We sell talking toys for children from four years up and want a remote control toy robot that talks and fires soft discs, for play on indoor floors.
We have our own toolroom and hand assembly lines, can tool up fully for a new product, and plan 100,000 sets a year.

1. The robot is a human figure, 320 to 410 mm tall. The whole set, with remote and cells, weighs at most 1.3 kg.
2. On smooth floors it glides forwards and backwards at 0.15 m/s or more, and turns. It also shuffles, with steps of at least 30 mm and its arms swinging along.
3. It turns its head by itself, at least 40 degrees each way.
4. It fires soft discs from its mouth: at least eight from one filling, one a second or faster. A disc carries no more than 0.01 J and, uncompressed, doesn't fit into a 31.7 mm small-parts cylinder.
5. It talks, lights up and plays quizzes. Our speech content needs 17 keys on the robot and 13 on the remote. The remote works from 3 m in front of the robot.
6. The robot's supply is 7.5 V from AA cells (IEC LR6, at most 14.5 x 50.5 mm); the remote takes AA cells too. Cells can be reached only with a tool, and whatever it loosens can't get lost.
7. Children will force the head and arms round and lift the robot by its head. It must give way or hold, and work afterwards. A pull of 67 N on a hand, or on a trim that fingernails can grip, mustn't break anything loose. A blocked motor mustn't overheat.
8. Drives and launcher can be tested before the body is closed. A repairer reaches the main electronics with a screwdriver.

---

**What the brief asks of the feet**

The first question is how the robot moves. Real walking means carrying the whole weight on one foot. With the feet 80 mm apart, a 1.3 kg figure then needs 1.3 x 9.81 x 0.04 = 0.51 N m at the hip, on each side and under control. A small toy motor with a compact gearbox gives a tenth of that. So the feet stay on the floor and roll. Each foot gets its own motor, because the robot has to turn.

I take a 130-size brushed motor, which suits a 7.5 V supply after the losses in the driver. At 6 V it gives 0.8 mN m at 8,700 rpm. Three spur stages of 10 to 40 teeth make 64:1, so the wheels turn at 136 rpm. On 28 mm wheels that is 0.2 m/s. The torque is 0.8 x 64 x 0.9³ = 37 mN m, or 2.7 N at each foot's tyres. A 1.3 kg robot with a rolling drag of 5 % needs 0.6 N in all. Two acetal rollers carry the front of each foot, 65.5 mm ahead of the wheels.

For the shuffle, the legs swing 10 degrees each way about the hips. A plain stiff leg would tilt its foot by the same angle and lift the wheels or rollers by 65.5 x sin 10° = 11 mm. So each leg is a parallelogram: the leg shell and a hidden link, both 103 mm between pivots and 12 mm apart, keep the sole flat. One foot ahead and the other behind gives 2 x 103 x sin 10° = 36 mm a step. A rocker in the pelvis makes the legs swing against each other. A rod from each thigh pushes a 9 mm crank at the shoulder, which swings the arm by about 15 degrees, so the arms need no motors.

**A 40 mm disc doesn't pass a neck**

Discs 40 mm across stay out of the 31.7 mm cylinder. A magazine in the chest would need a neck open by more than 40 mm, through a joint that turns and also carries wires. I put the magazine upright in the head, under a lid. Nine discs of 5 mm make a stack of 45 mm.

A sprung striker could throw them, but it needs a latch, and a jammed disc would then lie in front of a loaded spring. A spinning roller is simpler. It has a soft rim 24 mm across, directly on a 130 motor of its own, and pinches the disc by 2 mm against an idler. The rim runs at 11 m/s, and I expect the disc to leave at about half that. At 0.3 g, which I assume for the foam, the energy is 0.5 x 0.0003 x 5² = 0.004 J.

A pusher on a 10 mm crank feeds the lowest disc. The disc touches the roller after 14 mm. The pusher starts 2.3 mm behind it and has a stroke of 20 mm, so it presses the disc well into the nip. The feed gears make 89.6:1, which is 1.6 discs a second.

**Joints that a child will force**

The neck uses the same gearbox as the feet, so one set of moulds serves three drives, plus an open 10 to 48 stage. Stalled, that would put 0.66 N m on the neck and its gears. A toothed clutch on the output axle slips at about 0.1 N m instead. The head's own friction is far smaller: about 3 N x 0.2 x 12 mm = 7 mN m. Past the driven 45 degrees, lugs meet ribs in the torso at 51 degrees. A flange 25.2 mm across under the collar's 22.4 mm bore carries the robot when it is lifted by its head: at most 13 N on about 100 mm².

Each arm hangs on a hollow trunnion moulded with its inner half. It runs in the torso's face and in a rib 17 mm further in. A sideways pull of 67 N at the knuckles, 119 mm from the axis, makes 8 N m. The trunnion is 20 mm outside and 16 mm inside, with a section modulus of 464 mm³, so the stress is 17 MPa. ABS yields at about 40. The rib is 1.4 mm thick and takes 8,000 / 17 = 470 N, or 470 / (14 x 1.4) = 24 MPa. A sprung dog clutch inboard of the bearings lets a forced arm click round at roughly 0.1 N m, and takes no bending.

**Cells, boards and wires**

7.5 V means five AA cells. Side by side they take 72.5 x 50.5 mm. The legs are full of linkage, so the cells stand upright in the back. That puts weight high and to the rear. The heel helps: it rides 1.5 mm above the floor, so a robot that leans back comes to rest on it after about 3 degrees. Both battery doors have a waisted screw that stays in the door.

The main board sits in front of the cells and the keypad board behind the chest keys. Each ear holds a 28 mm speaker and a lamp board. The infrared receiver looks forward through the brow. Fifteen wires go up through the hollow neck with slack, and two go down each leg. The foot, feeder and roller motors have no clutch, so each gets a resettable 0.35 A fuse against a stall current of 0.8 A. The supply, microphone and motor plugs differ, so none fits another kind's socket. The five motor plugs are alike, so the test before closing has to show up a swap. A repairer can swap them too, and a blocked foot motor could then draw its 0.8 A from the neck's socket, so that has the same 0.35 A fuse. These five fuses aren't in the model yet: its boards are bare, and for the robot its notes name only a common one of 1.5 A.

**Making 100,000**

At this volume nearly everything with a shape is injection moulded. Head, torso, limbs and feet are ABS half shells, 1.6 to 1.8 mm thick, parted where they are widest so that each half leaves its mould straight. Openings at legs, soles and shoulders are split by the parting plane or shut off on leaning faces, which saves slides. Colours are separate trims, staked, cemented or trapped, so nothing is painted.

Gears, the neck's clutch, wheels and the feet's rollers are acetal, which runs on steel pins with little or no grease. The tyres and the roller's rim are TPE; the rim is moulded onto a nylon hub. Both key mats are pressed silicone with carbon pills. Axles are cut from drawn wire, and knurled only where a gear or a fixed part must grip. The hip shafts are hardened 42CrMo4. The discs are die-cut from foam sheet. Motors, speakers, switch, microphone and screws are bought.

**Putting it together**

The gearboxes are closed and run first, then built into the feet and under the neck, and the legs are closed round their links. The launcher is complete on its deck and can fire before it enters the head. Each arm is joined to its leg by its rod, and both sides then go on the pelvis frame. The main board, this unit, and the neck with its head are laid into the rear shell in that order. The front then closes the body, with six screws from behind. The keypad's lead has a loop, so the chest can be plugged in while it is still open.

**Check against the brief**

1. Height: met, 367 mm. Mass: met by estimate, 1.11 kg with all seven cells; to be weighed.
2. Speed: met on fresh cells at 0.2 m/s; to be timed on tired ones. Turning: each foot has its own drive, but the front rollers have to skid sideways; to be tested. Step: met, 36 mm, with the arms swinging along. With 1.5 mm under the soles, carpet is out.
3. Head: met, 45 degrees each way from centre. There is no position sensor, so a forced head stays off centre until it is turned back by hand or driven against a stop, where the clutch slips.
4. Discs: met, with nine discs, 1.6 a second and 40 mm across. Energy: missed. The 0.004 J rests on an assumed mass and speed; the motor stalls at 3.3 mN m, so unloaded the rim reaches 11 x 3.3 / (3.3 - 0.8) = 14.5 m/s, at which a disc would carry 0.032 J, which is too much. So before release the roller must get a slower motor, with which the rim never passes 6 m/s, even unloaded on fresh cells and plugged into another motor's socket: 0.5 x 0.0003 x 6² = 0.0054 J, or 0.009 J if a disc weighs 0.5 g. Its winding has to be worked out, because a slower motor is also weaker and must still draw every disc through. The discs will fly less far, and have to be weighed; whether they still clear the mouth is to be tested. The model still has the faster motor.
5. 17 and 13 keys: met. Speech, lamps and quizzes: to be tested on the finished boards, which are drawn bare here. The 3 m range is to be tested.
6. 7.5 V, AA cells up to 14.5 mm thick at a pitch of 15, tool-only doors and captive screws, with threads of 2.6 and 2.2 mm behind holes of 2.1 and 1.8: met.
7. The neck's flange holds a lift: met by calculation, at 13 / 100 = 0.13 MPa. That head and arms slip at 0.1 N m isn't shown: both clutch springs' free lengths and coils have to be worked out, and the torques measured. How much the head's end stops bear is to be tested. For the hand pull the trunnion holds; its rib, which the parting plane splits, the wrist, and the screw that keeps the arm in the torso, are to be tested. Staked trims see up to 67 / 4.5 = 15 MPa if one stud takes the whole pull, and the belly plate, prised at its lower end, 67 x 47 / 16.5 / 9 = 21 MPa on its two studs. That is below the yield of 40, but the formed heads are to be tried; cemented ones are to be tested. The pull on a foot's trim: missed, because a hip shaft would bend, as worked out below. The fuses' time to trip on a blocked motor is also to be tested, and how hot the roller's slower motor gets, because it may draw too little to trip its fuse.
8. Testing before closing: met. Main board: met with a screwdriver, though the head has to be lifted out first, because the neck's gearbox stands in front of the board. The head is less kind: its cemented crown covers the rear shell and has to be prised off first.

Two weak spots remain. The legs' plain pivots have up to 0.1 mm of play each, which I estimate adds up to 9 mm at the head; closer bores have to be worked out. And 67 N sideways at the trim on a toe, 132 mm below the hip shaft and 80 mm ahead of it, makes 67 x 0.154 = 10.3 N m. A child can pull that hard on a foot's trim, and I don't count on the leg bearing against the pelvis first. One 4 mm hip shaft alone would see 10,300 / 6.3 = 1,600 MPa and bend. So before release both hip shafts must be made 5 mm thick: 10,300 / 12.3 = 840 MPa, below the 900 at which hardened and tempered 42CrMo4 yields. That is close, so the steel must be ordered with this yield certified, and the knurl must end inside the frame. The wider bores, slots and bosses that the frame, legs and links then need have to be worked out, and whether the ABS frame and its seats in the torso bear the 10.3 N m is to be tested. The model doesn't have this change yet.

design.py (build123d, millimetres) builds the pieces and their assembly, and ends with product, the parts list, where each made piece names the folder of its shop programs. Its other words: bodies: what moves as one, the first standing still; joins: how the copies of a body hold; joints: a tree, each at 0 in the pose drawn; stops: copies that meet at the end of a range; loops: pins that close a linkage; couples: gears, screws, belts and cables; followers: pushed along until they touch; rolls: how it runs on the floor; cables: drawn only; order: each copy with the way it comes from, and how far; show: about six seconds of the product at work; along: threaded on before the wire is fixed; beside: lies by the product; pushed: stays until it is moved on; limbs: a latch, tab or flap that bends as part of its piece; yearly: how many are made in a year; spec: the ratings, loads, sizes and flows of such a product; drives: what moves each axis. Part 1 of 4:

FILE: design.py
"""Talking toy robot with a disc launcher in its head, and its infrared remote."""
import math
from functools import cache

from build123d import *


WALL = 1.8  # head and torso shells
LIMB_WALL = 1.6
DRAFT, FINE, LEAST = 1.0, 0.65, 0.55  # degrees: walls; long bosses and core pins; faces that guide
SHUT_OFF = 4  # degrees: where the steel of one mould half shuts on the other
GATE_ROOM = 0.6  # kept free in front of what a gate leaves on a piece
SLOPE = math.tan(math.radians(DRAFT))
CORNER_R, ROOT_R = 0.8, 0.5  # inside corners: between walls; at the roots of ribs and bosses
X, Y, Z = Vector(1, 0, 0), Vector(0, 1, 0), Vector(0, 0, 1)


# ---------------------------------------------------------------- sculpted bodies
def blend(rows):
    """Returns the row at any share 0 to 1 of the way, on curves through the rows that never overshoot them."""
    steps = [math.hypot(b[0] - a[0], max(abs(v - u) for u, v in zip(a[1:], b[1:]))) for a, b in zip(rows, rows[1:])]
    rates = [[(v - u) / h for u, v in zip(a, b)] for a, b, h in zip(rows, rows[1:], steps)]
    slopes = [rates[0], *([(p + q) / 2 if p * q > 0 and 0.2 < p / q < 5 else 2 * p * q / (p + q) if p * q > 0 else 0 for p, q in zip(a, b)] for a, b in zip(rates, rates[1:])), rates[-1]]

    def row(share):
        s, k = share * sum(steps), 0
        while k < len(steps) - 1 and s > steps[k]:
            s, k = s - steps[k], k + 1
        t, h = s / steps[k], steps[k]
        return [(1 + 2 * t) * (1 - t) ** 2 * a + t * (1 - t) ** 2 * h * p + t * t * (3 - 2 * t) * b + t * t * (t - 1) * h * q for a, b, p, q in zip(rows[k], rows[k + 1], slopes[k], slopes[k + 1])]

    return row


@cache
def sculpt(rows, axes, full=2.0, grow=0.0, crest=None, count=13):
    """A smooth solid through rows (s, a0, a1, b0, b1) on axes (s, a, b); it is widest at b = 0, where its mould parts.
    full: 2 an ellipse, 4 nearly square, or one figure for each quarter; grow: an even offset; crest: the a at which b peaks."""
    row, round_count = blend(rows), 20
    along, across, pull = (Vector(v) for v in axes)

    def spot(share, turn):
        s, a0, a1, b0, b1 = row(share)
        c, d, middle = math.cos(turn), math.sin(turn), (a0 + a1) / 2 if crest is None else crest
        power = full[int(turn % math.tau / math.tau * 4) % 4] if isinstance(full, tuple) else full
        r = 1.0
        for _ in range(12):
            r /= (abs(r * c) ** power + abs(r * d) ** min(power, 2.4)) ** (1 / power)
        return along * s + across * (middle + r * c * (a1 - middle if c > 0 else middle - a0)) + pull * (r * d * (b1 if d > 0 else -b0))

    hand = math.copysign(1, along.cross(across).dot(pull) * (rows[-1][0] - rows[0][0]))
    sections = []
    for k in range(count):
        share, points = k / (count - 1), []
        for turn in ((i + 2.5) * math.tau / round_count for i in range(round_count)):
            out = (spot(share, turn + 0.05) - spot(share, turn - 0.05)).cross(spot(share + 0.02, turn) - spot(share - 0.02, turn))
            points.append(spot(share, turn) + out.normalized() * grow * hand)
        if k in (0, count - 1):
            level = sum(p.dot(along) for p in points) / round_count
            points = [p + along * (level - p.dot(along)) for p in points]
        sections.append(Wire([Edge.make_spline(points, periodic=True, parameters=list(range(round_count + 1)))]))
    return Solid.make_loft(sections)


def both_sides(rows):
    """Rows for one side of s = 0, completed by their mirror image."""
    return tuple((-r[0], *r[1:]) for r in rows[:0:-1]) + rows


def twin(points):
    """Half an outline, completed by its mirror image in the first coordinate."""
    return [*points, *((-p[0], *p[1:]) for p in points[::-1] if p[0])]


# ---------------------------------------------------------------- outlines and drafted features
def lay(axis, level, u, v):
    """The point (u, v) of an outline seen along axis: u, v are y, z along X; x, z along Y; x, y along Z."""
    return Vector({"X": (level, u, v), "Y": (u, level, v), "Z": (u, v, level)}[axis])


def shifted(points, by):
    """The corners of an outline moved outward by a distance."""
    count, out = len(points), []
    hand = math.copysign(1, sum(p[0] * q[1] - q[0] * p[1] for p, q in zip(points, [*points[1:], points[0]])))
    for k, p in enumerate(points):
        a, b = ((Vector(q[:2]) - Vector(o[:2])).normalized() for o, q in ((points[k - 1], p), (p, points[(k + 1) % count])))
        move = Vector(a.Y + b.Y, -a.X - b.X) * (hand * by / (1 + a.dot(b)))
        out.append((p[0] + move.X, p[1] + move.Y, *(max(r + by * hand * math.copysign(1, a.cross(b).Z), 0.15) for r in p[2:] if r)))
    return out


def rim(points, axis, level, smooth=False):
    """A closed wire through corners (u, v) or (u, v, radius); smooth: a spline through them."""
    spots = [lay(axis, level, *p[:2]) for p in points]
    if smooth:
        return Wire([Edge.make_spline(spots, periodic=True)])
    ends, edges = [], []
    for k, (p, here) in enumerate(zip(points, spots)):
        a, b = (spots[k - 1] - here).normalized(), (spots[(k + 1) % len(spots)] - here).normalized()
        half, r = math.radians(a.get_angle(b)) / 2, p[2] if len(p) > 2 else 0
        ends.append((here + a * r / math.tan(half), here + (a + b).normalized() * (r / math.sin(half) - r), here + b * r / math.tan(half)))
    for k, (start, middle, end) in enumerate(ends):
        edges.append(Edge.make_line(ends[k - 1][2], start))
        if (end - start).length > 1e-6:
            edges.append(Edge.make_three_point_arc(start, middle, end))
    return Wire(edges)


def prism(points, axis, root, tip, draft=DRAFT, smooth=False, true_at=None):
    """An outline drawn out along axis from root to tip, narrowing by its draft; it has its sizes at the tip, or at true_at."""
    if not draft:
        return Solid.extrude(Face(rim(points, axis, root, smooth)), lay(axis, tip - root, 0, 0))
    rate = math.copysign(1, tip - root) * math.tan(math.radians(draft))
    true_at = tip if true_at is None else true_at
    return Solid.make_loft([rim(shifted(points, (true_at - level) * rate), axis, level, smooth) for level in (root, tip)], ruled=True)


def oblong(u0, u1, v0, v1, r=0):
    return [(u0, v0, r), (u1, v0, r), (u1, v1, r), (u0, v1, r)]


def slab(x0, x1, y0, y1, z0, z1):
    return Solid.make_box(abs(x1 - x0), abs(y1 - y0), abs(z1 - z0), Plane((min(x0, x1), min(y0, y1), min(z0, z1))))


def peg(axis, at, root, tip, d, draft=DRAFT):
    """A round boss or cored hole along axis at (u, v): d across at its tip, wider by its draft at the root."""
    start, way = lay(axis, root, *at), lay(axis, tip - root, 0, 0)
    if not draft:
        return Solid.make_cylinder(d / 2, way.length, Plane(start, z_dir=way))
    return Solid.make_cone(d / 2 + way.length * math.tan(math.radians(draft)), d / 2, way.length, Plane(start, z_dir=way))


def floored(hollow, way):
    """A hollow, rounded where its walls meet its floor, which lies that way."""
    return hollow.fillet(CORNER_R, hollow.edges().group_by(Axis((0, 0, 0), way))[-1])


def pocket(points, axis, mouth, floor, draft=DRAFT, true_at=None):
    """A prism to be cut out, with a rounded floor."""
    return floored(prism(points, axis, mouth, floor, draft, true_at=true_at), lay(axis, floor - mouth, 0, 0))


def roots(body, level, axis=Axis.Z):
    """The edges along which walls, ribs and bosses stand on the body's faces at that level."""
    faces = body.faces().filter_by(axis).filter_by_position(axis, level - 0.01, level + 0.01)
    return [edge for face in faces for wire in face.inner_wires() for edge in wire.edges()]


def off_parting(edges, pull=Y):
    return [edge for edge in edges if abs(edge.center().dot(pull)) > 0.01]


def rooted(room, *features, pull=Y):
    """A half shell's hollow less ribs or bosses, whose roots are rounded."""
    with BuildPart() as rest:
        add(room)
        add(features, mode=Mode.SUBTRACT)
        fillet(off_parting(rest.edges(Select.NEW), pull), ROOT_R)
    return rest.part


def turned(points, axis="Z"):
    """A body of revolution from corners (radius, height) or (radius, height, corner radius); its seam lies at 45 degrees."""
    solid = Solid.revolve(Face(rim(points, "Y", 0)), 360, Axis.Z).rotate(Axis.Z, 45)
    return {"X": solid.rotate(Axis.Y, 90), "Y": solid.rotate(Axis.X, -90), "Z": solid}[axis]


def merged(first, *others):
    return Part(first.fuse(*others).solids())


def flipped(shape):
    return shape.mirror(Plane.YZ)


def topped(solid, low, high):
    """The solid between two heights, with their faces drafted both ways from x = 0."""
    return solid & vee((low, high), "Z").rotate(Axis.Z, 90)


def pair(*shapes):
    """The shapes and their mirror images on the other side."""
    return [*shapes, *(flipped(shape) for shape in shapes)]


def half(axis, way):
    """All that lies on one side of the parting plane."""
    return prism(oblong(-400, 400, -400, 400), axis, 0, way * 200, 0)


def reach(solid, axis, at, way):
    """How far the solid extends along axis at (u, v), in that direction."""
    hits = solid.find_intersection_points(Axis(lay(axis, -300, *at), lay(axis, 1, 0, 0)))
    return way * max(way * point.dot(lay(axis, 1, 0, 0)) for point, _ in hits)


def polar(radius, angle, centre=(0, 0)):
    return centre[0] + radius * math.cos(math.radians(angle)), centre[1] + radius * math.sin(math.radians(angle))


def oval(centre, a, b):
    return [(centre[0] + polar(a, k * 30)[0], centre[1] + polar(b, k * 30)[1]) for k in range(12)]


def vee(rows, axis):
    """A solid between two levels (low, high) of axis, X or Z, that narrows by the draft on both sides of y = 0."""
    low, high = rows
    lean = 90 * SLOPE
    points = [(-90, low + lean), (0, low), (90, low + lean), (90, high - lean), (0, high), (-90, high - lean)]
    return prism(points, "X", -120, 120, 0) if axis == "Z" else prism([p[::-1] for p in points], "Z", -400, 400, 0)


# ---------------------------------------------------------------- screws: tapping screws 2.6 in shells, 2.2 in small parts
PILOT, CLEAR, BOSS, WELL, WELL_BOSS = 2.0, 2.9, 5.4, 5.6, 8.4
SMALL_PILOT, SMALL_CLEAR, SMALL_BOSS = 1.7, 2.5, 4.6
SPIGOT_D, SPIGOT_H, SEAT = 4.4, 1.2, 3.0  # a boss enters the well's boss by SPIGOT_H; the screw's head bears at SEAT
PIN, PIN_TIGHT, PIN_SNUG, PIN_SLIP, PIN_FREE = 2.0, 1.94, 1.98, 2.04, 2.2  # holes: pressed in acetal or nylon, on a knurl in ABS, shut in, running


def pilot(axis, at, mouth, floor, d=PILOT):
    """A cored hole for a tapping screw, d across 3 mm inside its mouth."""
    start = mouth - math.copysign(0.5, floor - mouth)
    return peg(axis, at, start, floor, d - 2 * (abs(floor - mouth) - 3) * math.tan(math.radians(FINE)), FINE)


def bosses(axis, sites, way, wells):
    """The screw bosses of the half shell on that side."""
    return [peg(axis, at, way * 70, -way, WELL_BOSS if wells else BOSS, FINE) for at in sites]


def spigots(axis, sites, way):
    return [peg(axis, at, way * 0.5, -way * SPIGOT_H, SPIGOT_D) for at in sites]


def pilots(axis, sites, way, room):
    """Pilot holes, cored down to the wall, but no deeper than 18 mm."""
    return [pilot(axis, at, -way * SPIGOT_H, way * min(abs(reach(room, axis, at, way)) - 1, 18)) for at in sites]


def wells(axis, sites, way):
    return [tool for at in sites for tool in (peg(axis, at, way * 75, way * SEAT, WELL, FINE), peg(axis, at, -way, way * 4, CLEAR, 0), peg(axis, at, -way * 2, way * SPIGOT_H, SPIGOT_D + 0.2))]


def lead_in(axis, at, mouth, way, d, depth=0.8):
    """A 45 degree funnel at the mouth of a bore d across, which opens that way."""
    return peg(axis, at, mouth + way * 0.1, mouth - way * (depth + 0.1), d - 0.2, 45)


# ---------------------------------------------------------------- studs on trims, which are heat-staked or cemented in their shells
STUD_D, STUD_HOLE, STUD_SEAT, STUD_HEAD, STUD_RISE = 2.4, 2.65, 5.6, (4.8, 3.8), 1.2
TRIM_SETBACK = 0.12  # a trim ends so far short of its shell's parting face, so that the shells close first


def seat_level(room, axis, at, way):
    """Where the flat seat for a staked head lies, just clear of the wall."""
    return way * (min(way * reach(room, axis, polar(STUD_SEAT / 2, a, at), way) for a in range(0, 360, 45)) - 0.2)


def stake_seats(room, axis, sites, way):
    return [peg(axis, at, way * 60, seat_level(room, axis, at, way), STUD_SEAT) for at in sites]


def stakes(form, wall, axis, sites, way, staked):
    """Studs through a shell of that form: with their heads, or as moulded, with the same volume standing proud."""
    (wide, narrow), out = STUD_HEAD, []
    proud = STUD_RISE * (wide**2 + wide * narrow + narrow**2) / 3 / STUD_D**2
    for at in sites:
        seat = seat_level(form(-wall), axis, at, way)
        out.append(peg(axis, at, reach(form(), axis, at, way) + way * 4, seat - way * (0.5 if staked else proud), STUD_D - 0.05 * (not staked), LEAST) & form(0.7))
        out += [peg(axis, at, seat, seat - way * STUD_RISE, narrow, math.degrees(math.atan((wide - narrow) / 2 / STUD_RISE)))] if staked else []
    return out


def dowels(form, axis, sites, way):
    """Studs that place a trim on a shell of that form while its cement sets."""
    return [peg(axis, at, reach(form(), axis, at, way) + way * 4, reach(form(), axis, at, way) - way * 3, STUD_D) & form(0.7) for at in sites]


def stud_holes(form, axis, sites, way):
    return [peg(axis, at, reach(form(), axis, at, way) - way * 8, reach(form(), axis, at, way) + way * 3, STUD_HOLE - 0.05, 0) for at in sites]


def strip(points, width):
    """The outline of a narrow strip along a line of corners (u, v) or (u, v, radius)."""
    sides = [[], []]
    for k, p in enumerate(points):
        here = Vector(p[:2])
        legs = [(b - a).normalized() for a, b in ((Vector(points[max(k - 1, 0)][:2]), here), (here, Vector(points[min(k + 1, len(points) - 1)][:2]))) if a != b]
        a, b = legs[0], legs[-1]
        move = Vector(a.Y + b.Y, -a.X - b.X) * (width / 2 / (1 + a.dot(b)))
        for side, way in zip(sides, (1, -1)):
            side.append((p[0] + way * move.X, p[1] + way * move.Y, *(r + way * math.copysign(width / 2, a.cross(b).Z) for r in p[2:])))
    return sides[0] + sides[1][::-1]


def facing(at, way, turn=0):
    """The place of a part whose own z axis points that way."""
    return Location(Plane(at, z_dir=way)) * Rot(0, 0, turn)


# ---------------------------------------------------------------- gear teeth
MODULE, PINION_TEETH, WHEEL_TEETH, SHIFT = 0.5, 10, 40, 0.3
STAGE = MODULE * (PINION_TEETH + WHEEL_TEETH) / 2


def teeth(count, z0, z1, module=MODULE):
    """A spur gear with 20 degree involute flanks and a tooth on +x; pinions are shifted out, wheels in."""
    shift, pitch, pressure = SHIFT if count < 17 else -SHIFT, module * count / 2, math.radians(20)
    base, root, tip = pitch * math.cos(pressure), pitch - module * (1.25 - shift), pitch + module * (0.95 + shift)

    def flank(radius):
        slant = math.acos(min(base / radius, 1))
        thick = module * (math.pi / 2 + 2 * shift * math.tan(pressure) - 0.08)
        return math.degrees(thick / (2 * pitch) + math.tan(pressure) - pressure - math.tan(slant) + slant)

    start, edges = max(base, root), []
    for middle in (k * 360 / count for k in range(count)):
        up, down = ([(*polar(r, middle + side * flank(r)), z0) for r in (root, start, (start + tip) / 2, tip)] for side in (-1, 1))
        edges += [Edge.make_three_point_arc(*up[1:]), Edge.make_line(up[3], down[3]), Edge.make_three_point_arc(*down[:0:-1])]
        edges += [Edge.make_line(*up[:2]), Edge.make_line(*down[:2])] if start > root else []
        edges.append(Edge.make_line(down[0], (*polar(root, middle + 360 / count - flank(root)), z0)))
    return Solid.extrude(Face(Wire(edges)), (0, 0, z1 - z0))


def meshed(angle, driver, follower, bearing):
    """The angle of a gear that lies at that bearing from its driver, so that their teeth interlock."""
    return bearing + 180 + 180 / follower - (angle - bearing) * driver / follower


MOTOR_ROUND, MOTOR_FLAT, MOTOR_LENGTH, MOTOR_TAIL = 20, 15, 25, 2  # 130-size motor
CLIP_HALF, CLIP_BARB, CLIP_BACK = 2.5, 0.6, MOTOR_FLAT / 2 + 1.6
CASE_FLOOR, CASE_TOP, CASE_HEIGHT, CASE_HALF = 1.6, 12.4, 14, 12.2
CASE_START, CASE_END, OUTPUT = -12, 3 * STAGE + 12.6, 3 * STAGE
CASE_SCREWS = [(-7, 0), (OUTPUT + 9.7, 9.3), (OUTPUT + 9.7, -9.3)]
CASE_EARS = [(CASE_START - 4, 0), (CASE_END + 6.4, 0)]
FACE, CLIMB = 2.5, 3.2  # tooth width, and the rise from one stage to the next
LEVELS = [2.4, 2.4 + CLIMB, 2.4 + 2 * CLIMB]
GEAR_HEIGHT = 6.2


def motor_can(z0, z1, grow=0.0, draft=0):
    """The outline of a 130 motor's can, with its flats facing y."""
    return peg("Z", (0, 0), z0, z1, MOTOR_ROUND + 2 * grow, draft) & prism(oblong(-15, 15, -MOTOR_FLAT / 2 - grow, MOTOR_FLAT / 2 + grow), "Z", z0, z1, draft)


def cradle(root, tip):
    """The wall round a motor's front end; its flats take the torque."""
    way = math.copysign(1, tip - root)
    with BuildPart() as wall:
        add([motor_can(root - way * 0.5, root, 2.4), motor_can(root - way * 0.5, tip, 1.5, DRAFT)])
        fillet(roots(wall, root), ROOT_R)
        add(floored(motor_can(tip + way, root, 0.05, LEAST), (0, 0, -way)), mode=Mode.SUBTRACT)
    return wall.part


def clip_taper(root):
    """The motor clips widen toward their roots, and the mould shuts on their sides."""
    return prism(oblong(-CLIP_HALF, CLIP_HALF, -12, 12), "Z", root - 4, root + MOTOR_LENGTH + 3, SHUT_OFF)


def clip_windows(root):
    """The room under the hooks, open through the floor for the mould."""
    low, high, inner, outer = root - 3, root + MOTOR_LENGTH + 0.05, MOTOR_FLAT / 2 - CLIP_BARB - 0.5, MOTOR_FLAT / 2 + 0.15
    lean, draft = ((high - low) * math.tan(math.radians(angle)) for angle in (SHUT_OFF, LEAST))
    section = [(inner - lean, low), (outer + draft, low), (outer, high), (inner, high)]
    return [prism([(side * y, z) for y, z in section], "X", -8, 8, 0) & clip_taper(root) for side in (1, -1)]


def clips(root):
    """Two fingers on an upright cradle, whose hooks snap over the back of the can."""
    hook, back = MOTOR_FLAT / 2 - CLIP_BARB, root + MOTOR_LENGTH
    fingers = [prism(oblong(-8, 8, side * hook, side * CLIP_BACK), "Z", root - 0.5, back + 2.4, LEAST) & clip_taper(root) for side in (1, -1)]
    ramps = prism(twin([(hook - 0.3, back), (hook + 1.2, back + 2.7)]), "X", -5, 5, 0)
    return [finger - ramps for finger in fingers]


@cache
def make_motor():
    with BuildPart() as motor:
        add(motor_can(-MOTOR_LENGTH, 0))
        fillet(motor.edges().group_by(Axis.Z)[-1], CORNER_R)  # the can is deep-drawn
        add(peg("Z", (0, 0), -MOTOR_LENGTH, -MOTOR_LENGTH - MOTOR_TAIL, 10, 0))
        add(peg("Z", (0, 0), 0, 1.6, 6, 0))
        add(peg("Z", (0, 0), -3, 1.6, PIN + 0.1, 0), mode=Mode.SUBTRACT)
    return motor.part


def make_motor_shaft():
    with BuildPart() as shaft:
        add(peg("Z", (0, 0), -2.9, 9.5, PIN, 0))
    return shaft.part


def make_motor_pinion():
    with BuildPart() as pinion:
        add(teeth(PINION_TEETH, 0, 5))
        add(peg("Z", (0, 0), -1, 6, PIN_TIGHT, 0), mode=Mode.SUBTRACT)
    return pinion.part


def make_step_gear():
    with BuildPart() as gear:
        add(teeth(WHEEL_TEETH, 0, FACE))
        add(teeth(PINION_TEETH, FACE, GEAR_HEIGHT))
        add(turned([(3.6, -1), (8, -1), (7.8, 1), (3.8, 1)]), mode=Mode.SUBTRACT)
        add(peg("Z", (0, 0), -1, 7, PIN + 0.1, 0), mode=Mode.SUBTRACT)
    return gear.part


def make_output_gear():
    with BuildPart() as gear:
        add(teeth(WHEEL_TEETH, 0, FACE))
        add(peg("Z", (0, 0), 1, 3.3, 5.6))
        add(turned([(3, FACE + 1), (8, FACE + 1), (7.8, 1.5), (3.2, 1.5)]), mode=Mode.SUBTRACT)
        add([peg("Z", (0, 0), -1, 7, PIN_TIGHT, 0), lead_in("Z", (0, 0), 0, -1, PIN_TIGHT, 0.3), lead_in("Z", (0, 0), 3.3, 1, PIN_TIGHT, 0.3)], mode=Mode.SUBTRACT)
    return gear.part


def make_gearbox_case():
    outline = oblong(CASE_START, CASE_END, -CASE_HALF, CASE_HALF, 3)
    with BuildPart() as case:
        add([slab(-20, 60, -20, 20, 0, CASE_TOP), cradle(0, -7)])
        add(prism(outline, "Z", CASE_TOP + 1, -8, true_at=CASE_TOP), mode=Mode.INTERSECT)
        add(pocket(shifted(outline, -1.3), "Z", CASE_TOP + 1, CASE_FLOOR, true_at=CASE_TOP), mode=Mode.SUBTRACT)
        add([peg("Z", at, 1, CASE_TOP, SMALL_BOSS + 0.2, FINE) for at in CASE_SCREWS])
        add([peg("Z", (k * STAGE, 0), 1, level - 0.2, 4, FINE) for k, level in enumerate(LEVELS, 1)])
        fillet(roots(case, CASE_FLOOR), ROOT_R)
        add([pilot("Z", at, CASE_TOP, 1.3, SMALL_PILOT) for at in CASE_SCREWS], mode=Mode.SUBTRACT)
        add(peg("Z", (0, 0), -1, 3, 6.2, 0), mode=Mode.SUBTRACT)
        add([peg("Z", (k * STAGE, 0), 11, 0.9, PIN_SLIP, 0) for k in (1, 2)], mode=Mode.SUBTRACT)
        add(peg("Z", (OUTPUT, 0), -1, 11, PIN + 0.12, 0), mode=Mode.SUBTRACT)
    return case.part


def make_gearbox_cover():
    outline = oblong(CASE_START, CASE_END, -CASE_HALF, CASE_HALF, 3)
    with BuildPart() as cover:
        add(prism(outline, "Z", CASE_TOP, CASE_HEIGHT, 0))
        add([prism([(edge - way, -9.5), (x + way * 3.5, -3, 2), (x + way * 3.5, 3, 2), (edge - way, 9.5)], "Z", CASE_TOP, CASE_HEIGHT, 0) for (x, _), edge, way in zip(CASE_EARS, (CASE_START, CASE_END), (-1, 1))])
        add(peg("Z", (STAGE, 0), CASE_TOP + 0.5, LEVELS[0] + GEAR_HEIGHT + 0.2, 4.6))
        add(peg("Z", (2 * STAGE, 0), CASE_TOP + 0.5, LEVELS[1] + GEAR_HEIGHT + 0.2, 4.6))
        add([prism(oblong(0, 22, side * 9.5, side * 10.8), "Z", CASE_TOP + 0.5, CASE_TOP - 1.5) for side in (1, -1)])  # lips that locate it in the case
        add([peg("Z", at, 10, 15, SMALL_CLEAR, 0) for at in CASE_SCREWS], mode=Mode.SUBTRACT)
        add([peg("Z", at, 10, 15, CLEAR, 0) for at in CASE_EARS], mode=Mode.SUBTRACT)
        add([peg("Z", (k * STAGE, 0), 7, 13.1, PIN_SLIP, 0) for k in (1, 2)], mode=Mode.SUBTRACT)
        add(peg("Z", (OUTPUT, 0), 7, 15, PIN + 0.12, 0), mode=Mode.SUBTRACT)
    return cover.part


def gear_train(centres, counts):
    """Places of the motor's pinion and of the gears that follow it, turned so that their teeth mesh."""
    places, angle = [Pos(*centres[0], 2.2)], 0
    for a, b, count, level in zip(centres, centres[1:], counts, LEVELS):
        angle = meshed(angle, PINION_TEETH, count, math.degrees(math.atan2(b[1] - a[1], b[0] - a[0])))
        places.append(Pos(*b, level) * Rot(0, 0, angle))
    return places


CASE_GEARS = gear_train([(k * STAGE, 0) for k in range(4)], [WHEEL_TEETH] * 3)


# ================================================================ head: its origin lies between the ears
HEAD_Z, HEAD_TURN, HEAD_FLOOR = 312, -4, -47
HEAD_ROWS = both_sides(((0, -56, 47.5, -56, 56), (15, -54.5, 46, -54.5, 54.5), (28, -50, 42.5, -50.5, 50), (39, -43, 37.5, -44.5, 43.5), (47, -35.5, 33, -37, 36), (51.5, -29, 28.5, -29.5, 29)))
HEAD_SCREWS = twin([(39, -31.5), (38, 29.5)])
EAR = Pos(0, 0, 2.5) * Rot(0, 3, 0)  # the ears lean out at the top
EAR_R, EAR_BORE, EAR_FACE, POD_R, POD_FACE = 28.5, 19.5, 64.5, 35.5, 54
EAR_FLANGE, EAR_BOARD = (50.4, 51.9), 53.6
EAR_HOLE, NECK_HOLE = 2 * EAR_R + 0.5, 26.3
EAR_SCREWS = [polar(23, a) for a in (30, 150, 270)]
EAR_KEYS, EAR_KEY_R = ((1, 4), (-1, 2.5)), (27.6, 30.3)  # a wide key above and a narrow one below clock the ring in the ribs behind it: side, half width
EYE_X, EYE_Z, EYE_R, EYE_DEPTH = 24.7, 9.5, 12.2, 4.4
MOUTH_HALF, MOUTH_TOP, MOUTH_BOTTOM, SNOUT = 22.7, -10, -16.7, -47
MICROPHONE_Z, MICROPHONE_Y = -28.5, -44.5
CROWN_EDGE = twin([(15, -77.4, 40), (33, -67, 35), (45, -50, 25), (46, -35, 25), (39.6, -14, 40), (38.2, 8, 12), (44.4, 20, 2), (42, 29, 5), (33.4, 37.5, 3), (39, 65, 80), (37, 104, 35), (19, 128, 30)])
CROWN_EYE = (5, -20)  # y, z: the crown's edge is drawn 60 mm above this point, as seen from it
CROWN_GAP, CROWN_TOP = 0.08, 1.4
CROWN_PEGS = twin([(31, 0)])
NAPE_LINES = [twin([(41.5, 12), (41.5, -11, 16), (24, -24, 40)]), twin([(36, -9.5), (22, -12.5, 60)])]  # raised styling lines on the back of the head
WINDOW = twin([(0, -43.5, 40), (12, -41.8, 25), (23, -34.5, 20), (32, -20, 1), (28.5, -18, 1), (20, -30.5, 18), (11, -37, 15), (5.5, -38, 0.5), (5, -29, 0.5)])
WINDOW_STUD, WINDOW_STUD_END = (0, -41.5), 31  # it enters a slot in the head, and its end takes the gate
LID_CENTRE, LID_HALF, LID_DOME, LID_R = (0, 10.5), (26.5, 30.5), (0, 3, 1), 53.5
LID_HINGE, STRAP, KNUCKLE_D = (47.6, 31.8), 5.5, 5.2
CATCH_Y, CATCH_Z, CATCH_HALF, CATCH_T, CATCH_BITE = -8.05, 43.2, 3.5, 1.0, 0.45  # the lid's tab snaps over a ridge in the crown
BROW_SCREWS, BROW_Y = twin([(11, 27.5)]), -24
NECK_FLANGE = (18, 15, -44.9, -42.9)  # half width, half length, underside, top
DISC_D, DISC_HOLE, DISC_T, DISC_COUNT = 40, 14, 5, 9
MAGAZINE, BORE_R, GUIDE_WALL = (0, 13), 20.25, 1.5
DECK_TOP, DECK_UNDER, CHUTE, CHUTE_TOP = -16.5, -18.3, -10, -8.4
ROLLER_R, IDLER_R, PINCH, NIP_Y = 12, 6, 2, -9
ROLLER_H, ROLLER_DRUM, ROLLER_WEB, ROLLER_KEYS, RIM_INSET = 5.4, 7.6, 1.4, 8, 0.4
FUNNEL = 0.7  # the seat and its guides open upward by so much, to beyond the foot of the magazine's bore
ROLLER, IDLER = ((DISC_D - PINCH) / 2 + ROLLER_R, NIP_Y), (-(DISC_D - PINCH) / 2 - IDLER_R, NIP_Y)
CRANK, CRANK_TEETH, THROW = (0, -6), 56, 10
CRANK_HUB_END, CRANK_GATE = -3.3, 3.8  # a rib on the crank's hub takes the gate at this radius, outside the boss on which the hub runs
FEED_B = polar(MODULE * (PINION_TEETH + CRANK_TEETH) / 2, 180, CRANK)
FEED_A = polar(STAGE, 147, FEED_B)
FEED_MOTOR = polar(STAGE, 124, FEED_A)
FEED_CRADLE, ROLLER_CRADLE = (Pos(at) * Rot(0, 0, 90) for at in (FEED_MOTOR, ROLLER))
FEEDER = Pos(0, 0, DECK_TOP) * Rot(180, 0, 0)  # the feed gears hang under the deck
FEED_GEARS = [FEEDER * p for p in gear_train([(x, -y) for x, y in (FEED_MOTOR, FEED_A, FEED_B, CRANK)], [WHEEL_TEETH, WHEEL_TEETH, CRANK_TEETH])]
YOKE_TOP, YOKE_UNDER, YOKE_HALF, TRAY_TOP, TRAY_UNDER = -28.1, -30.6, 13.5, -30.8, -32.4
OVERTRAVEL = 2.3  # right back, the pawl stands so far behind a centred disc
PAWL_Y, PAWL_HALF, PAWL_LENGTH, PAWL_TOP = MAGAZINE[1] + DISC_D / 2 + OVERTRAVEL, 1.75, 8, DECK_TOP + 2.8
DECK_SCREWS = [(27, 21), (27, -30), (-27, -30), (-22, 30)]
TRAY_SCREWS = [(18.5, -6), (-20, -21), (-17, 15)]
DECK_TAIL, DECK_TONGUE, DECK_RIB, DECK_HOLE = 39.5, 46.5, 14, (33, 10)


def head_form(grow=0.0):
    return sculpt(HEAD_ROWS, ((1, 0, 0), (0, 0, 1), (0, 1, 0)), (2.1, 2.2, 2.6, 2.15), grow, -2)


@cache
def head_skin(grow=0.0):
    pod = EAR * turned([(0, 38), (POD_R - 0.6 + grow, 38), (POD_R + grow, POD_FACE - 0.3 + grow, 5 + grow), (0, POD_FACE + 0.9 + grow)], "X")
    return merged(head_form(grow), *pair(pod)) & vee((HEAD_FLOOR - grow, 80), "Z")


@cache
def eye_places():
    return [facing((side * EYE_X, reach(head_form(), "Y", (EYE_X, EYE_Z), -1), EYE_Z), (side * 0.38, -0.91, 0.14)) for side in (1, -1)]


def eye_seat(grow, top):
    """A cone that leans out far enough for the mould to leave it."""
    floor, lean = -EYE_DEPTH - grow, math.tan(math.radians(28))
    return turned([(0, floor), (EYE_R + grow * 1.1 + (floor + 1.5) * lean, floor), (EYE_R + grow * 1.1 + (top + 1.5) * lean, top), (0, top)])


def head_fittings(way):
    """What both head shells carry: rails for the neck's flange, and ribs behind the ear rings."""
    rail = prism(oblong(NECK_FLANGE[0] - 2.5, NECK_FLANGE[0] + 1.7, HEAD_FLOOR - 1, NECK_FLANGE[3] + 1.7), "Y", way * 45, -way)
    ribs = [EAR * prism(oblong(EAR_FLANGE[0] - 1.7, EAR_FLANGE[0] - 0.2, side * 28, side * 38), "Y", way * 30, -way, FINE) for side in (1, -1)]
    return pair(rail, *ribs)


def head_openings(way):
    depth = MAGAZINE[1] + BORE_R + 2.8 if way > 0 else CATCH_Y - 2.5
    hatch = oblong(-23.2, 23.2, -8, depth, 14) if way > 0 else oblong(-23.2, 23.2, depth, 8, 8)
    return [
        prism([p if p[1] * way > 0 else (p[0] * 1.02, -way * 8) for p in hatch], "Z", 28, 60, 0),
        prism(oblong(-NECK_FLANGE[0] - 0.1, NECK_FLANGE[0] + 0.1, NECK_FLANGE[2] - 0.1, NECK_FLANGE[3] + 0.1), "Y", -way, way * (NECK_FLANGE[1] + 0.3), FINE),
        peg("Z", (0, 0), -50, -44, NECK_HOLE, 0),
        *(peg("Z", at, 34, 60, 3.2, 0) for at in CROWN_PEGS),
        *pair(*(EAR * prism(oblong(EAR_FLANGE[0] - 3, EAR_FLANGE[0], side * 26, side * (EAR_KEY_R[1] + 0.3)), "Y", -way, way * (wide + 0.15)) for side, wide in EAR_KEYS)),
        *pair(EAR * peg("X", (0, 0), EAR_FLANGE[0], 60, EAR_HOLE, 0), EAR * peg("X", (0, 0), EAR_FLANGE[0] - 0.1, EAR_FLANGE[1] + 0.1, 61.6, 0)),
    ]


def brow_relief():
    """Under the brow window, it cuts back the feather edge that the receiver's hole would leave."""
    return prism(oblong(-4.7, 4.7, 39.3, 43), "Y", -36, -30.5, SHUT_OFF)


def make_head_front():
    duct = prism(oblong(-MOUTH_HALF - 1.6, MOUTH_HALF + 1.6, DECK_UNDER - 1.6, CHUTE_TOP + 1.6, 1), "Y", -60, SNOUT + 4)
    seats = [*(place * eye_seat(1.6, 1) for place in eye_places()), *(peg("Y", at, -60, BROW_Y, SMALL_BOSS) for at in BROW_SCREWS)]
    with BuildPart() as room:
        add(rooted(head_skin(-WALL) & half("Y", -1), duct, peg("Y", (0, MICROPHONE_Z), -60, MICROPHONE_Y, 8.8), *seats))
        add([*bosses("Y", HEAD_SCREWS, -1, False), *head_fittings(-1)], mode=Mode.SUBTRACT)
    with BuildPart() as shell:
        add(head_skin())
        add(room.part, mode=Mode.SUBTRACT)
        add(half("Y", 1), mode=Mode.SUBTRACT)
        add(spigots("Y", HEAD_SCREWS, -1))
        add([*head_openings(-1), *pilots("Y", HEAD_SCREWS, -1, head_skin(-WALL))], mode=Mode.SUBTRACT)
        add([tool for place in eye_places() for tool in (place * eye_seat(0, 2), peg("Y", (place.position.X * 0.93, EYE_Z - 0.6), -60, -38, 9.5, 0))], mode=Mode.SUBTRACT)
        add(prism(oblong(-MOUTH_HALF + 0.2, MOUTH_HALF - 0.2, MOUTH_BOTTOM, MOUTH_TOP), "Y", -62, SNOUT + 1, 2), mode=Mode.SUBTRACT)
        add(prism(oblong(-MOUTH_HALF, MOUTH_HALF, DECK_UNDER - 0.1, CHUTE_TOP + 0.1), "Y", SNOUT + 5, SNOUT - 0.1), mode=Mode.SUBTRACT)
        add([peg("Y", (0, MICROPHONE_Z), -60, -40, 2, 0), peg("Y", (0, MICROPHONE_Z), -40, MICROPHONE_Y - 2.7, 6.1, 0)], mode=Mode.SUBTRACT)
        add([pilot("Y", at, BROW_Y, -39, SMALL_PILOT) for at in BROW_SCREWS], mode=Mode.SUBTRACT)
        add(prism(twin([(1.1, WINDOW_STUD_END - GATE_ROOM, 0.5), (1.1, 33.8), (4.5, 33.8, 1), (4.5, 39.5, 1)]), "Y", -20, -50), mode=Mode.SUBTRACT)  # the receiver looks out here
        add(brow_relief(), mode=Mode.SUBTRACT)
    return shell.part


def make_head_rear():
    fork = prism(oblong(DECK_RIB - 0.7, DECK_RIB + 0.7, DECK_UNDER - 4, DECK_TOP + 4), "Y", 60, DECK_TAIL - 3.5, FINE)
    with BuildPart() as room:
        add(head_skin(-WALL))
        add([*bosses("Y", HEAD_SCREWS, 1, True), *head_fittings(1), *pair(fork)], mode=Mode.SUBTRACT)
    with BuildPart() as shell:
        add(head_skin())
        add([head_form(0.4) & prism(strip(line, 1.2), "Y", 20, 70) for line in NAPE_LINES])
        add(room.part, mode=Mode.SUBTRACT)
        add(half("Y", -1), mode=Mode.SUBTRACT)
        add([*head_openings(1), *wells("Y", HEAD_SCREWS, 1)], mode=Mode.SUBTRACT)
        add(prism(oblong(-20, 20, DECK_UNDER - 0.1, DECK_TOP + 0.1), "Y", 30, DECK_TAIL + 0.1), mode=Mode.SUBTRACT)
    return shell.part


def magazine_slant(lift):
    """All above the slanted plane in which the magazine meets the crown's collar."""
    return prism([(-30, 46 + lift), (50, 27 + lift), (50, 80), (-30, 80)], "X", -40, 40, 0)


def make_crown():
    lug = prism([(LID_HINGE[0] - 3, 15), (LID_HINGE[0] + 3, 15), (LID_HINGE[0] + 2.6, LID_HINGE[1] + 2.6, 2.4), (LID_HINGE[0] - 2.6, LID_HINGE[1] + 2.6, 2.4)], "X", STRAP + 0.2, STRAP + 2.6, 0)
    bay, ridge = oblong(-CATCH_HALF - 0.4, CATCH_HALF + 0.4, CATCH_Y - 0.4, -4), CATCH_Y + CATCH_BITE
    collar, niche = (wall & magazine_slant(0.3) & head_form(0.7) for wall in (peg("Z", MAGAZINE, 52, 30, 2 * BORE_R + 2.8), prism(shifted(bay, 1.4), "Z", 52, 38, FINE, true_at=CATCH_Z)))
    with BuildPart() as crown:
        add(head_form(CROWN_TOP))
        add(Solid.make_loft([rim([(x * k, CROWN_EYE[0] + (y - CROWN_EYE[0]) * k, r * k) for x, y, r in CROWN_EDGE], "Z", CROWN_EYE[1] + 60 * k) for k in (0.3, 1.3)], ruled=True), mode=Mode.INTERSECT)
        add(pair(lug))
        add(head_form(CROWN_GAP), mode=Mode.SUBTRACT)
        add(collar)
        fillet(crown.edges(Select.NEW), ROOT_R)
        add(niche)
        add([peg("Z", at, reach(head_form(0.7), "Z", at, 1), 37.5, 2.8) & head_form(1.1) for at in CROWN_PEGS])
        add([peg("Z", MAGAZINE, 60, 28, 2 * BORE_R), prism(bay, "Z", 28, 60, LEAST, true_at=CATCH_Z)], mode=Mode.SUBTRACT)
        add(prism([(ridge - 1.3, CATCH_Z - 1.45), (ridge, CATCH_Z - 0.15), (ridge, CATCH_Z + 0.15), (ridge - 1.3, CATCH_Z + 1.45)], "X", -1.6, 1.6, 0))
        add(prism(shifted(WINDOW, 0.1), "Z", 20, 60, 0), mode=Mode.SUBTRACT)
        add(peg("X", LID_HINGE, -9, 9, PIN_SNUG, 0), mode=Mode.SUBTRACT)
    return crown.part


def make_brow_window():
    with BuildPart() as window:
        add(prism(WINDOW, "Z", 20, 60, 0))
        add(head_form(1.9), mode=Mode.INTERSECT)
        add(head_form(CROWN_GAP), mode=Mode.SUBTRACT)
        add(peg("Z", WINDOW_STUD, WINDOW_STUD_END + 3.3, WINDOW_STUD_END, 1.8))
    return window.part


def lid_dome(grow=0.0):
    return Pos(LID_DOME) * Rot(0, 90, 0) * Rot(0, 0, -10) * Solid.make_sphere(LID_R + grow)


def make_lid():
    outline = oval(LID_CENTRE, *LID_HALF)
    y, z = LID_HINGE
    with BuildPart() as lid:
        add(prism(outline, "Z", 25, 60, 1.5, True, 45))
        add(lid_dome(), mode=Mode.INTERSECT)
        fillet(max(lid.faces(), key=lambda face: face.center().Z).outer_wire().edges(), 1.2)
        add(prism([(35, 40.6), (36.2, 43.4), (y + 1.4, z + 2.1), (y - 1.4, z - 0.8)], "X", -STRAP, STRAP, 0))
        add([peg("X", LID_HINGE, -STRAP, STRAP, KNUCKLE_D, 0), prism([polar(r, a, LID_HINGE) for r, a in ((2, -10), (5, 18), (5, 36), (2, 70))], "X", -STRAP, STRAP, 0)])  # knuckle, and a heel that stops it
        add(prism(shifted(outline, -1.7), "Z", 20, 60, 1.5, True, 45) & lid_dome(-1.8), mode=Mode.SUBTRACT)
        add(head_form(CROWN_TOP + 0.1), mode=Mode.SUBTRACT)
        add(prism(oblong(-CATCH_HALF, CATCH_HALF, CATCH_Y, CATCH_Y + CATCH_T), "Z", 54, CATCH_Z - 2, LEAST, true_at=CATCH_Z) & lid_dome(-0.9))
        add(slab(-2, 2, CATCH_Y - 1, CATCH_Y + 2, CATCH_Z - 0.75, CATCH_Z + 1.4), mode=Mode.SUBTRACT)
        add([peg("X", LID_HINGE, side * 9, 0, PIN + 0.1, FINE) for side in (1, -1)], mode=Mode.SUBTRACT)
    return lid.part


def make_eye():
    with BuildPart() as eye:
        add(eye_seat(-0.05, -2.6) & peg("Z", (0, 0), -5, 0, 21.8, 0))
        add(turned([(0, -3.25), (4.4, -3.25), (4.5, -3.05), (6, -3.05), (6.1, -2.8), (7.4, -2.8), (7.5, -2), (0, -2)]), mode=Mode.SUBTRACT)
        add([Rot(0, 0, 45 * k) * prism([(8.3, -2), (9.8, -2.4), (9.8, 2.4), (8.3, 2)], "Z", -2, -3.05, 0) for k in range(8)], mode=Mode.SUBTRACT)
    return eye.part


def make_eye_lens():
    with BuildPart() as lens:
        add(turned([(0, -0.9), (5, -0.9, 24), (10.6, -2.6), (EYE_R - 0.7, -2.6), (EYE_R - 0.05, -1.4), (5.5, 0.6, 26), (0, 0.6)]))
        add(slab(-20, GATE_ROOM - EYE_R, -10, 10, -5, 5), mode=Mode.SUBTRACT)  # a flat on the rim takes the gate
    return lens.part


def make_ear_ring():
    """Along z, which points out of the head."""
    inner, outer = EAR_FLANGE
    with BuildPart() as ring:
        add(turned([(EAR_R - 1.6, inner), (30.5, inner), (30.5, outer), (EAR_R, outer), (EAR_R - 0.3, EAR_FACE - 0.8, 3.5), (EAR_BORE + 0.1, EAR_FACE + 0.3, 0.6), (EAR_BORE, 58), (EAR_BORE + 1.4, 58), (EAR_BORE + 1.6, EAR_FACE - 1.5, CORNER_R), (EAR_R - 1.9, EAR_FACE - 2.3, 2)]))
        add([prism(oblong(-wide, wide, side * EAR_KEY_R[0], side * (EAR_KEY_R[1] - 0.2)), "Z", inner + 0.5, inner - 2.2) for side, wide in EAR_KEYS])
        add([peg("Z", at, EAR_FACE - 1.2, EAR_BOARD, SMALL_BOSS) for at in EAR_SCREWS])
        add([pilot("Z", at, EAR_BOARD, EAR_FACE - 2.5, SMALL_PILOT) for at in EAR_SCREWS], mode=Mode.SUBTRACT)
        add([Rot(0, 0, 6 * k) * peg("Z", (EAR_R + 0.25, 0), EAR_FACE, POD_FACE + 0.8, 1.3) for k in range(60)], mode=Mode.SUBTRACT)  # flutes
    return ring.part


def make_ear_grille():
    with BuildPart() as grille:
        add(turned([(0, 64.3), (0, 62.7), (12.6, 62.4), (12.8, 61.2), (14.1, 61.2), (14.2, 58.6), (15.3, 58.6), (15.5, 62.3), (17.7, 62.2), (17.9, 56.7), (20.4, 56.7), (20.4, 58), (EAR_BORE - 0.15, 58), (EAR_BORE - 0.3, 63.8, 0.8)]))
        with BuildSketch(Plane.XY.offset(63.2)):
            for row, length in enumerate((12, 19, 22, 23, 22, 19, 12)):
                with Locations((0, (row - 3) * 4)):
                    SlotOverall(length, 1.8)
        extrude(amount=2, mode=Mode.SUBTRACT)
        add([peg("Z", (side * (length / 2 - 0.9), (row - 3) * 4), 60, 65, 1.5, 0) for row, length in ((1, 19), (2, 22), (3, 23), (4, 22), (5, 19)) for side in (1, -1) if row not in (1, 5)], mode=Mode.SUBTRACT)
        add([prism(oblong(-5, 5, row * 4 - 0.7, row * 4 + 0.7, 0.6), "Z", 61.5, 65, 0) for row in range(-2, 3)], mode=Mode.SUBTRACT)
    return grille.part


def make_speaker():
    with BuildPart() as speaker:
        add(turned([(0, EAR_BOARD), (7.5, EAR_BOARD), (7.5, 57.6), (14, 58.8), (14, 61.2), (12.5, 61.2), (5, 59.5), (0, 60.5)]))
    return speaker.part


def make_microphone():
    with BuildPart() as microphone:
        Cylinder(3, 2.7, align=(Align.CENTER, Align.CENTER, Align.MIN))
    return microphone.part

def make_deck():
    outline = [(-22.5, SNOUT), (22.5, SNOUT), (22.5, -35), (31, -35, 2), (41, -22, 4), (41, 14, 4), (25, 33, 3), (DECK_RIB + 5, DECK_TAIL, 1), (DECK_RIB - 1.1, DECK_TAIL), (DECK_RIB - 1.1, DECK_TONGUE, 1)]
    outline += [(-DECK_RIB + 1.1, DECK_TONGUE, 1), (-DECK_RIB + 1.1, DECK_TAIL), (-DECK_RIB - 5, DECK_TAIL, 1), (-27, 33, 3), (-44, 22, 4), (-44, -8, 4), (-31, -35, 2), (-22.5, -35)]
    guides = [prism(oblong(side * BORE_R + side * 0.05, side * (BORE_R + GUIDE_WALL - 0.1), SNOUT + 0.1, NIP_Y - 8.5), "Z", DECK_TOP - 0.5, CHUTE, FINE) for side in (1, -1)]
    section = [(BORE_R - 0.05, DECK_TOP - 0.5), (BORE_R + GUIDE_WALL + 0.5, DECK_TOP - 0.5), (BORE_R + GUIDE_WALL + 0.4, CHUTE), (BORE_R + FUNNEL, CHUTE)]
    seat = Pos(MAGAZINE) * turned(section) & slab(-30, 30, MAGAZINE[1], 50, -30, 0)
    guides += pair(prism(section, "Y", MAGAZINE[1], NIP_Y + 9, 0) & prism(oblong(0, 30, NIP_Y + 9.2, 30), "Z", DECK_UNDER, CHUTE + 1, FINE))
    with BuildPart() as deck:
        add([slab(-50, 50, -50, 50, DECK_UNDER, DECK_TOP), *guides, seat])
        add([peg("Z", at, DECK_TOP - 0.5, CHUTE, SMALL_BOSS) for at in DECK_SCREWS])
        add([peg("Z", at, DECK_UNDER + 0.5, TRAY_TOP, SMALL_BOSS) for at in TRAY_SCREWS])
        fillet([*roots(deck, DECK_TOP), *roots(deck, DECK_UNDER)], ROOT_R)
        add(prism(outline, "Z", TRAY_UNDER, 0, 0), mode=Mode.INTERSECT)
        add([FEED_CRADLE * part for part in (cradle(DECK_TOP, CHUTE - 0.5), *clips(DECK_TOP))])
        add([FEED_CRADLE * window for window in clip_windows(DECK_TOP)], mode=Mode.SUBTRACT)
        add(slab(DECK_HOLE[0], 45, DECK_HOLE[1] - 1.5, DECK_HOLE[1] + 1.5, -20, -15), mode=Mode.SUBTRACT)  # made-up leads are laid in from the edge
        add([peg("Z", at, DECK_UNDER + 0.5, DECK_TOP - level + 0.2, d, FINE) for at, level, d in ((FEED_A, LEVELS[0], 4), (FEED_B, LEVELS[1], 4), (CRANK, LEVELS[2] + CRANK_HUB_END, 5))])
        add(peg("Z", IDLER, DECK_TOP - 0.5, DECK_TOP + 0.4, 4.4))
        add([pilot("Z", at, CHUTE, DECK_UNDER - 1, SMALL_PILOT) for at in DECK_SCREWS], mode=Mode.SUBTRACT)
        add([pilot("Z", at, TRAY_TOP, DECK_UNDER, SMALL_PILOT) for at in TRAY_SCREWS], mode=Mode.SUBTRACT)
        add([peg("Z", at, -30, DECK_TOP - 0.9, d, 0) for at, d in ((FEED_A, PIN_SLIP), (FEED_B, PIN_SLIP), (CRANK, PIN_SNUG))], mode=Mode.SUBTRACT)
        add([peg("Z", at, -20, -15, d, 0) for at, d in ((FEED_MOTOR, 6.2), (ROLLER, 3), (IDLER, PIN_SNUG), (DECK_HOLE, 8))], mode=Mode.SUBTRACT)
        add(prism(oblong(-PAWL_HALF - 0.2, PAWL_HALF + 0.2, PAWL_Y - 2 * THROW - 0.3, PAWL_Y + PAWL_LENGTH + 0.3), "Z", -9, -19, FINE), mode=Mode.SUBTRACT)
    return deck.part


def make_magazine():
    plate = [(-22.5, SNOUT), (22.5, SNOUT), (22.5, -34), (31, -34, 3), (41.5, -21, 4), (41.5, 3.5, 4), (26, 4.5, 2), (26, 15), (31, 19, 2), (31, 25, 2), (14, 35.5, 8), (-25, 35.5, 3), (-26.5, 27, 2), (-23, 22, 2), (-23, -3, 2), (-31, -4.5, 2), (-31, -34, 3), (-22.5, -34)]
    with BuildPart() as magazine:
        add([slab(-50, 50, -50, 50, CHUTE, CHUTE_TOP), peg("Z", MAGAZINE, CHUTE + 0.5, 50, 2 * (BORE_R + 1.4), LEAST)])
        fillet(roots(magazine, CHUTE_TOP), CORNER_R)
        add(magazine_slant(0), mode=Mode.SUBTRACT)
        add(prism(plate, "Z", CHUTE - 1, 60, 0), mode=Mode.INTERSECT)
        add([ROLLER_CRADLE * part for part in (cradle(CHUTE_TOP, CHUTE_TOP + 7), *clips(CHUTE_TOP))])
        add([ROLLER_CRADLE * window for window in clip_windows(CHUTE_TOP)], mode=Mode.SUBTRACT)
        add(peg("Z", MAGAZINE, CHUTE - 1, 44, 2 * BORE_R - 0.1, LEAST), mode=Mode.SUBTRACT)
        add([peg("Z", at, -12, -7, SMALL_CLEAR, 0) for at in DECK_SCREWS], mode=Mode.SUBTRACT)
        add([peg("Z", ROLLER, -12, -7, 6.2, 0), peg("Z", IDLER, -12, -7, PIN + 0.06, 0)], mode=Mode.SUBTRACT)
    return magazine.part


def make_feeder_cover():
    outline = [(-24, -25, 3), (15.5, -22, 2), (22.5, -9, 3), (22.5, -2, 3), (15.5, 11, 2), (6, 22, 2), (-20, 20, 3), (-31, 4, 3), (-31, -3, 3)]
    with BuildPart() as cover:
        add(prism(outline, "Z", TRAY_UNDER, TRAY_TOP, 0))
        add([prism(oblong(side * (YOKE_HALF + 0.2), side * (YOKE_HALF + 1.5), -20.5, 8.5), "Z", TRAY_TOP - 0.5, YOKE_TOP - 0.6, 0) for side in (1, -1)])
        add([peg("Z", at, TRAY_TOP - 0.5, DECK_TOP - level - GEAR_HEIGHT - 0.2, 4.2) for at, level in ((FEED_A, LEVELS[0]), (FEED_B, LEVELS[1]))])
        add([peg("Z", at, -20, TRAY_UNDER + 0.9, PIN_SLIP, 0) for at in (FEED_A, FEED_B)], mode=Mode.SUBTRACT)
        add([peg("Z", at, -34, -30, SMALL_CLEAR, 0) for at in TRAY_SCREWS], mode=Mode.SUBTRACT)
    return cover.part


def make_crank_gear():
    """Its pin stands at the angle at which the pusher is right back."""
    toward = (FEED_GEARS[3].inverse() * Pos(CRANK[0], CRANK[1] + THROW, 0)).position
    with BuildPart() as gear:
        add(teeth(CRANK_TEETH, 0, FACE))
        add([peg("Z", (0, 0), 1, CRANK_HUB_END, 4.8), prism(oblong(-0.9, 0.9, 0, CRANK_GATE + 0.9, 0.8), "Z", 1, CRANK_HUB_END)])
        add(peg("Z", (toward.X, toward.Y), 1, FACE + 2.7, 3, 0))
        add(peg("Z", (0, 0), -5, 5, PIN + 0.1, 0), mode=Mode.SUBTRACT)
    return gear.part


def make_pusher():
    slot_y = CRANK[1] + THROW
    with BuildPart() as pusher:
        add(prism(twin([(YOKE_HALF, slot_y - 5, 1), (YOKE_HALF, slot_y + 5, 1), (4, slot_y + 5, 2), (PAWL_HALF + 0.6, PAWL_Y + PAWL_LENGTH)]), "Z", YOKE_UNDER, YOKE_TOP, 0))
        add(prism(oblong(-PAWL_HALF, PAWL_HALF, PAWL_Y, PAWL_Y + PAWL_LENGTH), "Z", YOKE_TOP - 0.5, PAWL_TOP, FINE, true_at=DECK_UNDER))
        add(prism([(PAWL_Y + 1.2, PAWL_TOP), (PAWL_Y + PAWL_LENGTH + 0.2, DECK_TOP - 0.4), (50, 0), (PAWL_Y + 1.2, 0)], "X", -5, 5, 0), mode=Mode.SUBTRACT)  # a ramp of 25 degrees slides back under the next disc
        add(pair(slab(YOKE_HALF - 0.9, YOKE_HALF + 1, slot_y - 6, slot_y + 6, YOKE_TOP - 0.9, YOKE_TOP + 1)), mode=Mode.SUBTRACT)  # the yoke's edges pass under the last pinion
        with BuildSketch(Plane.XY.offset(YOKE_UNDER)):
            with Locations((0, slot_y)):
                SlotCenterToCenter(2 * THROW + 0.6, 3.2)
        extrude(amount=3, mode=Mode.SUBTRACT)
    return pusher.part


def make_launch_roller():
    """The hub: its rim, of a grade that bonds to nylon, is moulded on, and is keyed through the holes of its web."""
    low, high = (ROLLER_H - ROLLER_WEB) / 2, (ROLLER_H + ROLLER_WEB) / 2
    lower = [(PIN_TIGHT / 2, 0), (2.5, 0), (2.6, low), (ROLLER_DRUM - 1.3, low), (ROLLER_DRUM - 1.2, 0), (ROLLER_DRUM, 0), (ROLLER_DRUM, low), (ROLLER_R - 1.3, low)]
    with BuildPart() as roller:
        add(turned([*lower, *((r, ROLLER_H - z) for r, z in lower[::-1])]))
        with BuildSketch(Plane.XY.offset(high)):
            with PolarLocations(ROLLER_DRUM + 1.3, ROLLER_KEYS):
                Circle(0.8)
        extrude(amount=-ROLLER_WEB, mode=Mode.SUBTRACT)
    return roller.part


def roller_tread():
    return turned([(ROLLER_DRUM - 0.6, RIM_INSET), (ROLLER_R, RIM_INSET, 0.5), (ROLLER_R, ROLLER_H - RIM_INSET, 0.5), (ROLLER_DRUM - 0.6, ROLLER_H - RIM_INSET)])


def make_roller_rim():
    with BuildPart() as band:
        add(roller_tread())
        add(make_launch_roller(), mode=Mode.SUBTRACT)
    return band.part


def make_idler():
    with BuildPart() as idler:
        add(turned([(PIN_FREE / 2, 0), (IDLER_R, 0), (IDLER_R - 0.05, 5.6), (IDLER_R - 1.4, 5.6), (IDLER_R - 1.5, 1.6), (2.5, 1.6), (2.4, 5.6), (PIN_FREE / 2, 5.6)]))
    return idler.part


def make_disc():
    with BuildPart() as disc:
        with BuildSketch():
            Circle(DISC_D / 2)
            Circle(DISC_HOLE / 2, mode=Mode.SUBTRACT)
        extrude(amount=DISC_T)
    return disc.part


# ================================================================ torso: in the frame of the floor
UPRIGHT, SIDEWAYS = ((0, 0, 1), (1, 0, 0), (0, 1, 0)), ((0, 0, 1), (0, 1, 0), (1, 0, 0))
CHEST_ROWS = ((164, -31, 31, -22, 20), (177, -41.5, 41.5, -32, 27), (190, -46.5, 46.5, -38, 30), (203, -50.5, 50.5, -40.5, 31), (218, -53.5, 53.5, -41, 32), (235, -54, 54, -40.5, 32), (247, -50, 50, -37.5, 31), (255, -42, 42, -31, 27), (259.5, -27, 27, -18, 17))
PELVIS_ROWS = ((126.5, -6, 6, -6, 6), (128.5, -19, 19, -17, 16), (134.5, -33, 33, -26, 24), (146, -47, 47, -32, 29.5), (160, -56, 56, -33.5, 31.5), (171, -57.5, 57.5, -32, 31), (178, -51.5, 51.5, -28, 27.5), (186, -39, 39, -21, 21))
LEG_OPENING = [(13, 118), (13.5, 131, 6), (33.4, 146.6, 60), (59, 174.6), (70, 174.6), (70, 118)]
COLLAR_R, COLLAR_TOP, JOURNAL_D = 32.5, 264, 22
SHOULDER_Z, SHOULDER_FACE = 238.5, 62
SHOULDER_D, SHOULDER_END_D, SHOULDER_RIB = 20, 14, 43.6  # an arm's trunnion runs in the shoulder's face and in a rib further in
SHOULDER_BORE, COLLAR_BORE = SHOULDER_D + 0.3, JOURNAL_D + 0.4
NECK_STOP = (13.3, 16.1, 256)  # inner and outer face and underside of the ribs that stop the head
TORSO_SCREWS = twin([(51.5, 257), (51.5, 220), (35, 182.5)])
PACK = [(-42, 252.5, 2.5), (-40.8, 187.5, 2.5), (40.8, 187.5, 2.5), (42, 252.5, 2.5)]
HOOD, HOOD_BACK = twin([(41.2, 246), (41.2, 258.6, 4), (0, 261.2, 200)]), 42  # the pack rises to the collar
BACK, DOOR_T, BAY_FLOOR, BAY_HALF, BAY_LOW, BAY_HIGH = 46, 1.8, 29.4, 37.7, 191.5, 248.7  # takes five AA cells, IEC LR6
CELL_PITCH, CELL_Y, CELL_LENGTH, CONTACT_T, CONTACT_H, LIP = 15, 36.7, 50.3, 0.5, 11, 1.19
DOOR_SCREW, DOOR_TABS = (-42.2, 240), (205, 235)
DOOR_COLLAR, DOOR_RIB, CELL_GAPS = (6, 3), (1.2, 4), [k * CELL_PITCH for k in (-1.5, -0.5, 0.5, 1.5)]  # across and deep; ribs lie between the cells
DOOR_LEDGE, DOOR_SKIRT = 39.2, (38.6, 37.3, 9)  # the skirt under the door's free edge: outer and inner face, depth
CAPTIVE, SMALL_CAPTIVE = (2.6, 11, 1.9, 4.8), (2.2, 8, 1.6, 2.2)  # door screws: thread, length, and the waist that stays in the door, across and long
WAIST_PLAY = 0.2
SWITCH_Z, SWITCH_Y, SWITCH_SCREWS = 181, 29.5, twin([(7.6, 181)])
KEY_D, KEY_TOP, KEYPAD_Y, MAT_T, KEY_WEB, KEY_TRAVEL = 9, -43, -29.6, 3, 0.55, 0.4
ROUND_KEYS = [(0, 238.4), (0, 227.2), (0, 208.8), *twin([(14.2, 235), (26.2, 227.4), (13.3, 224), (25.5, 215.7)])]
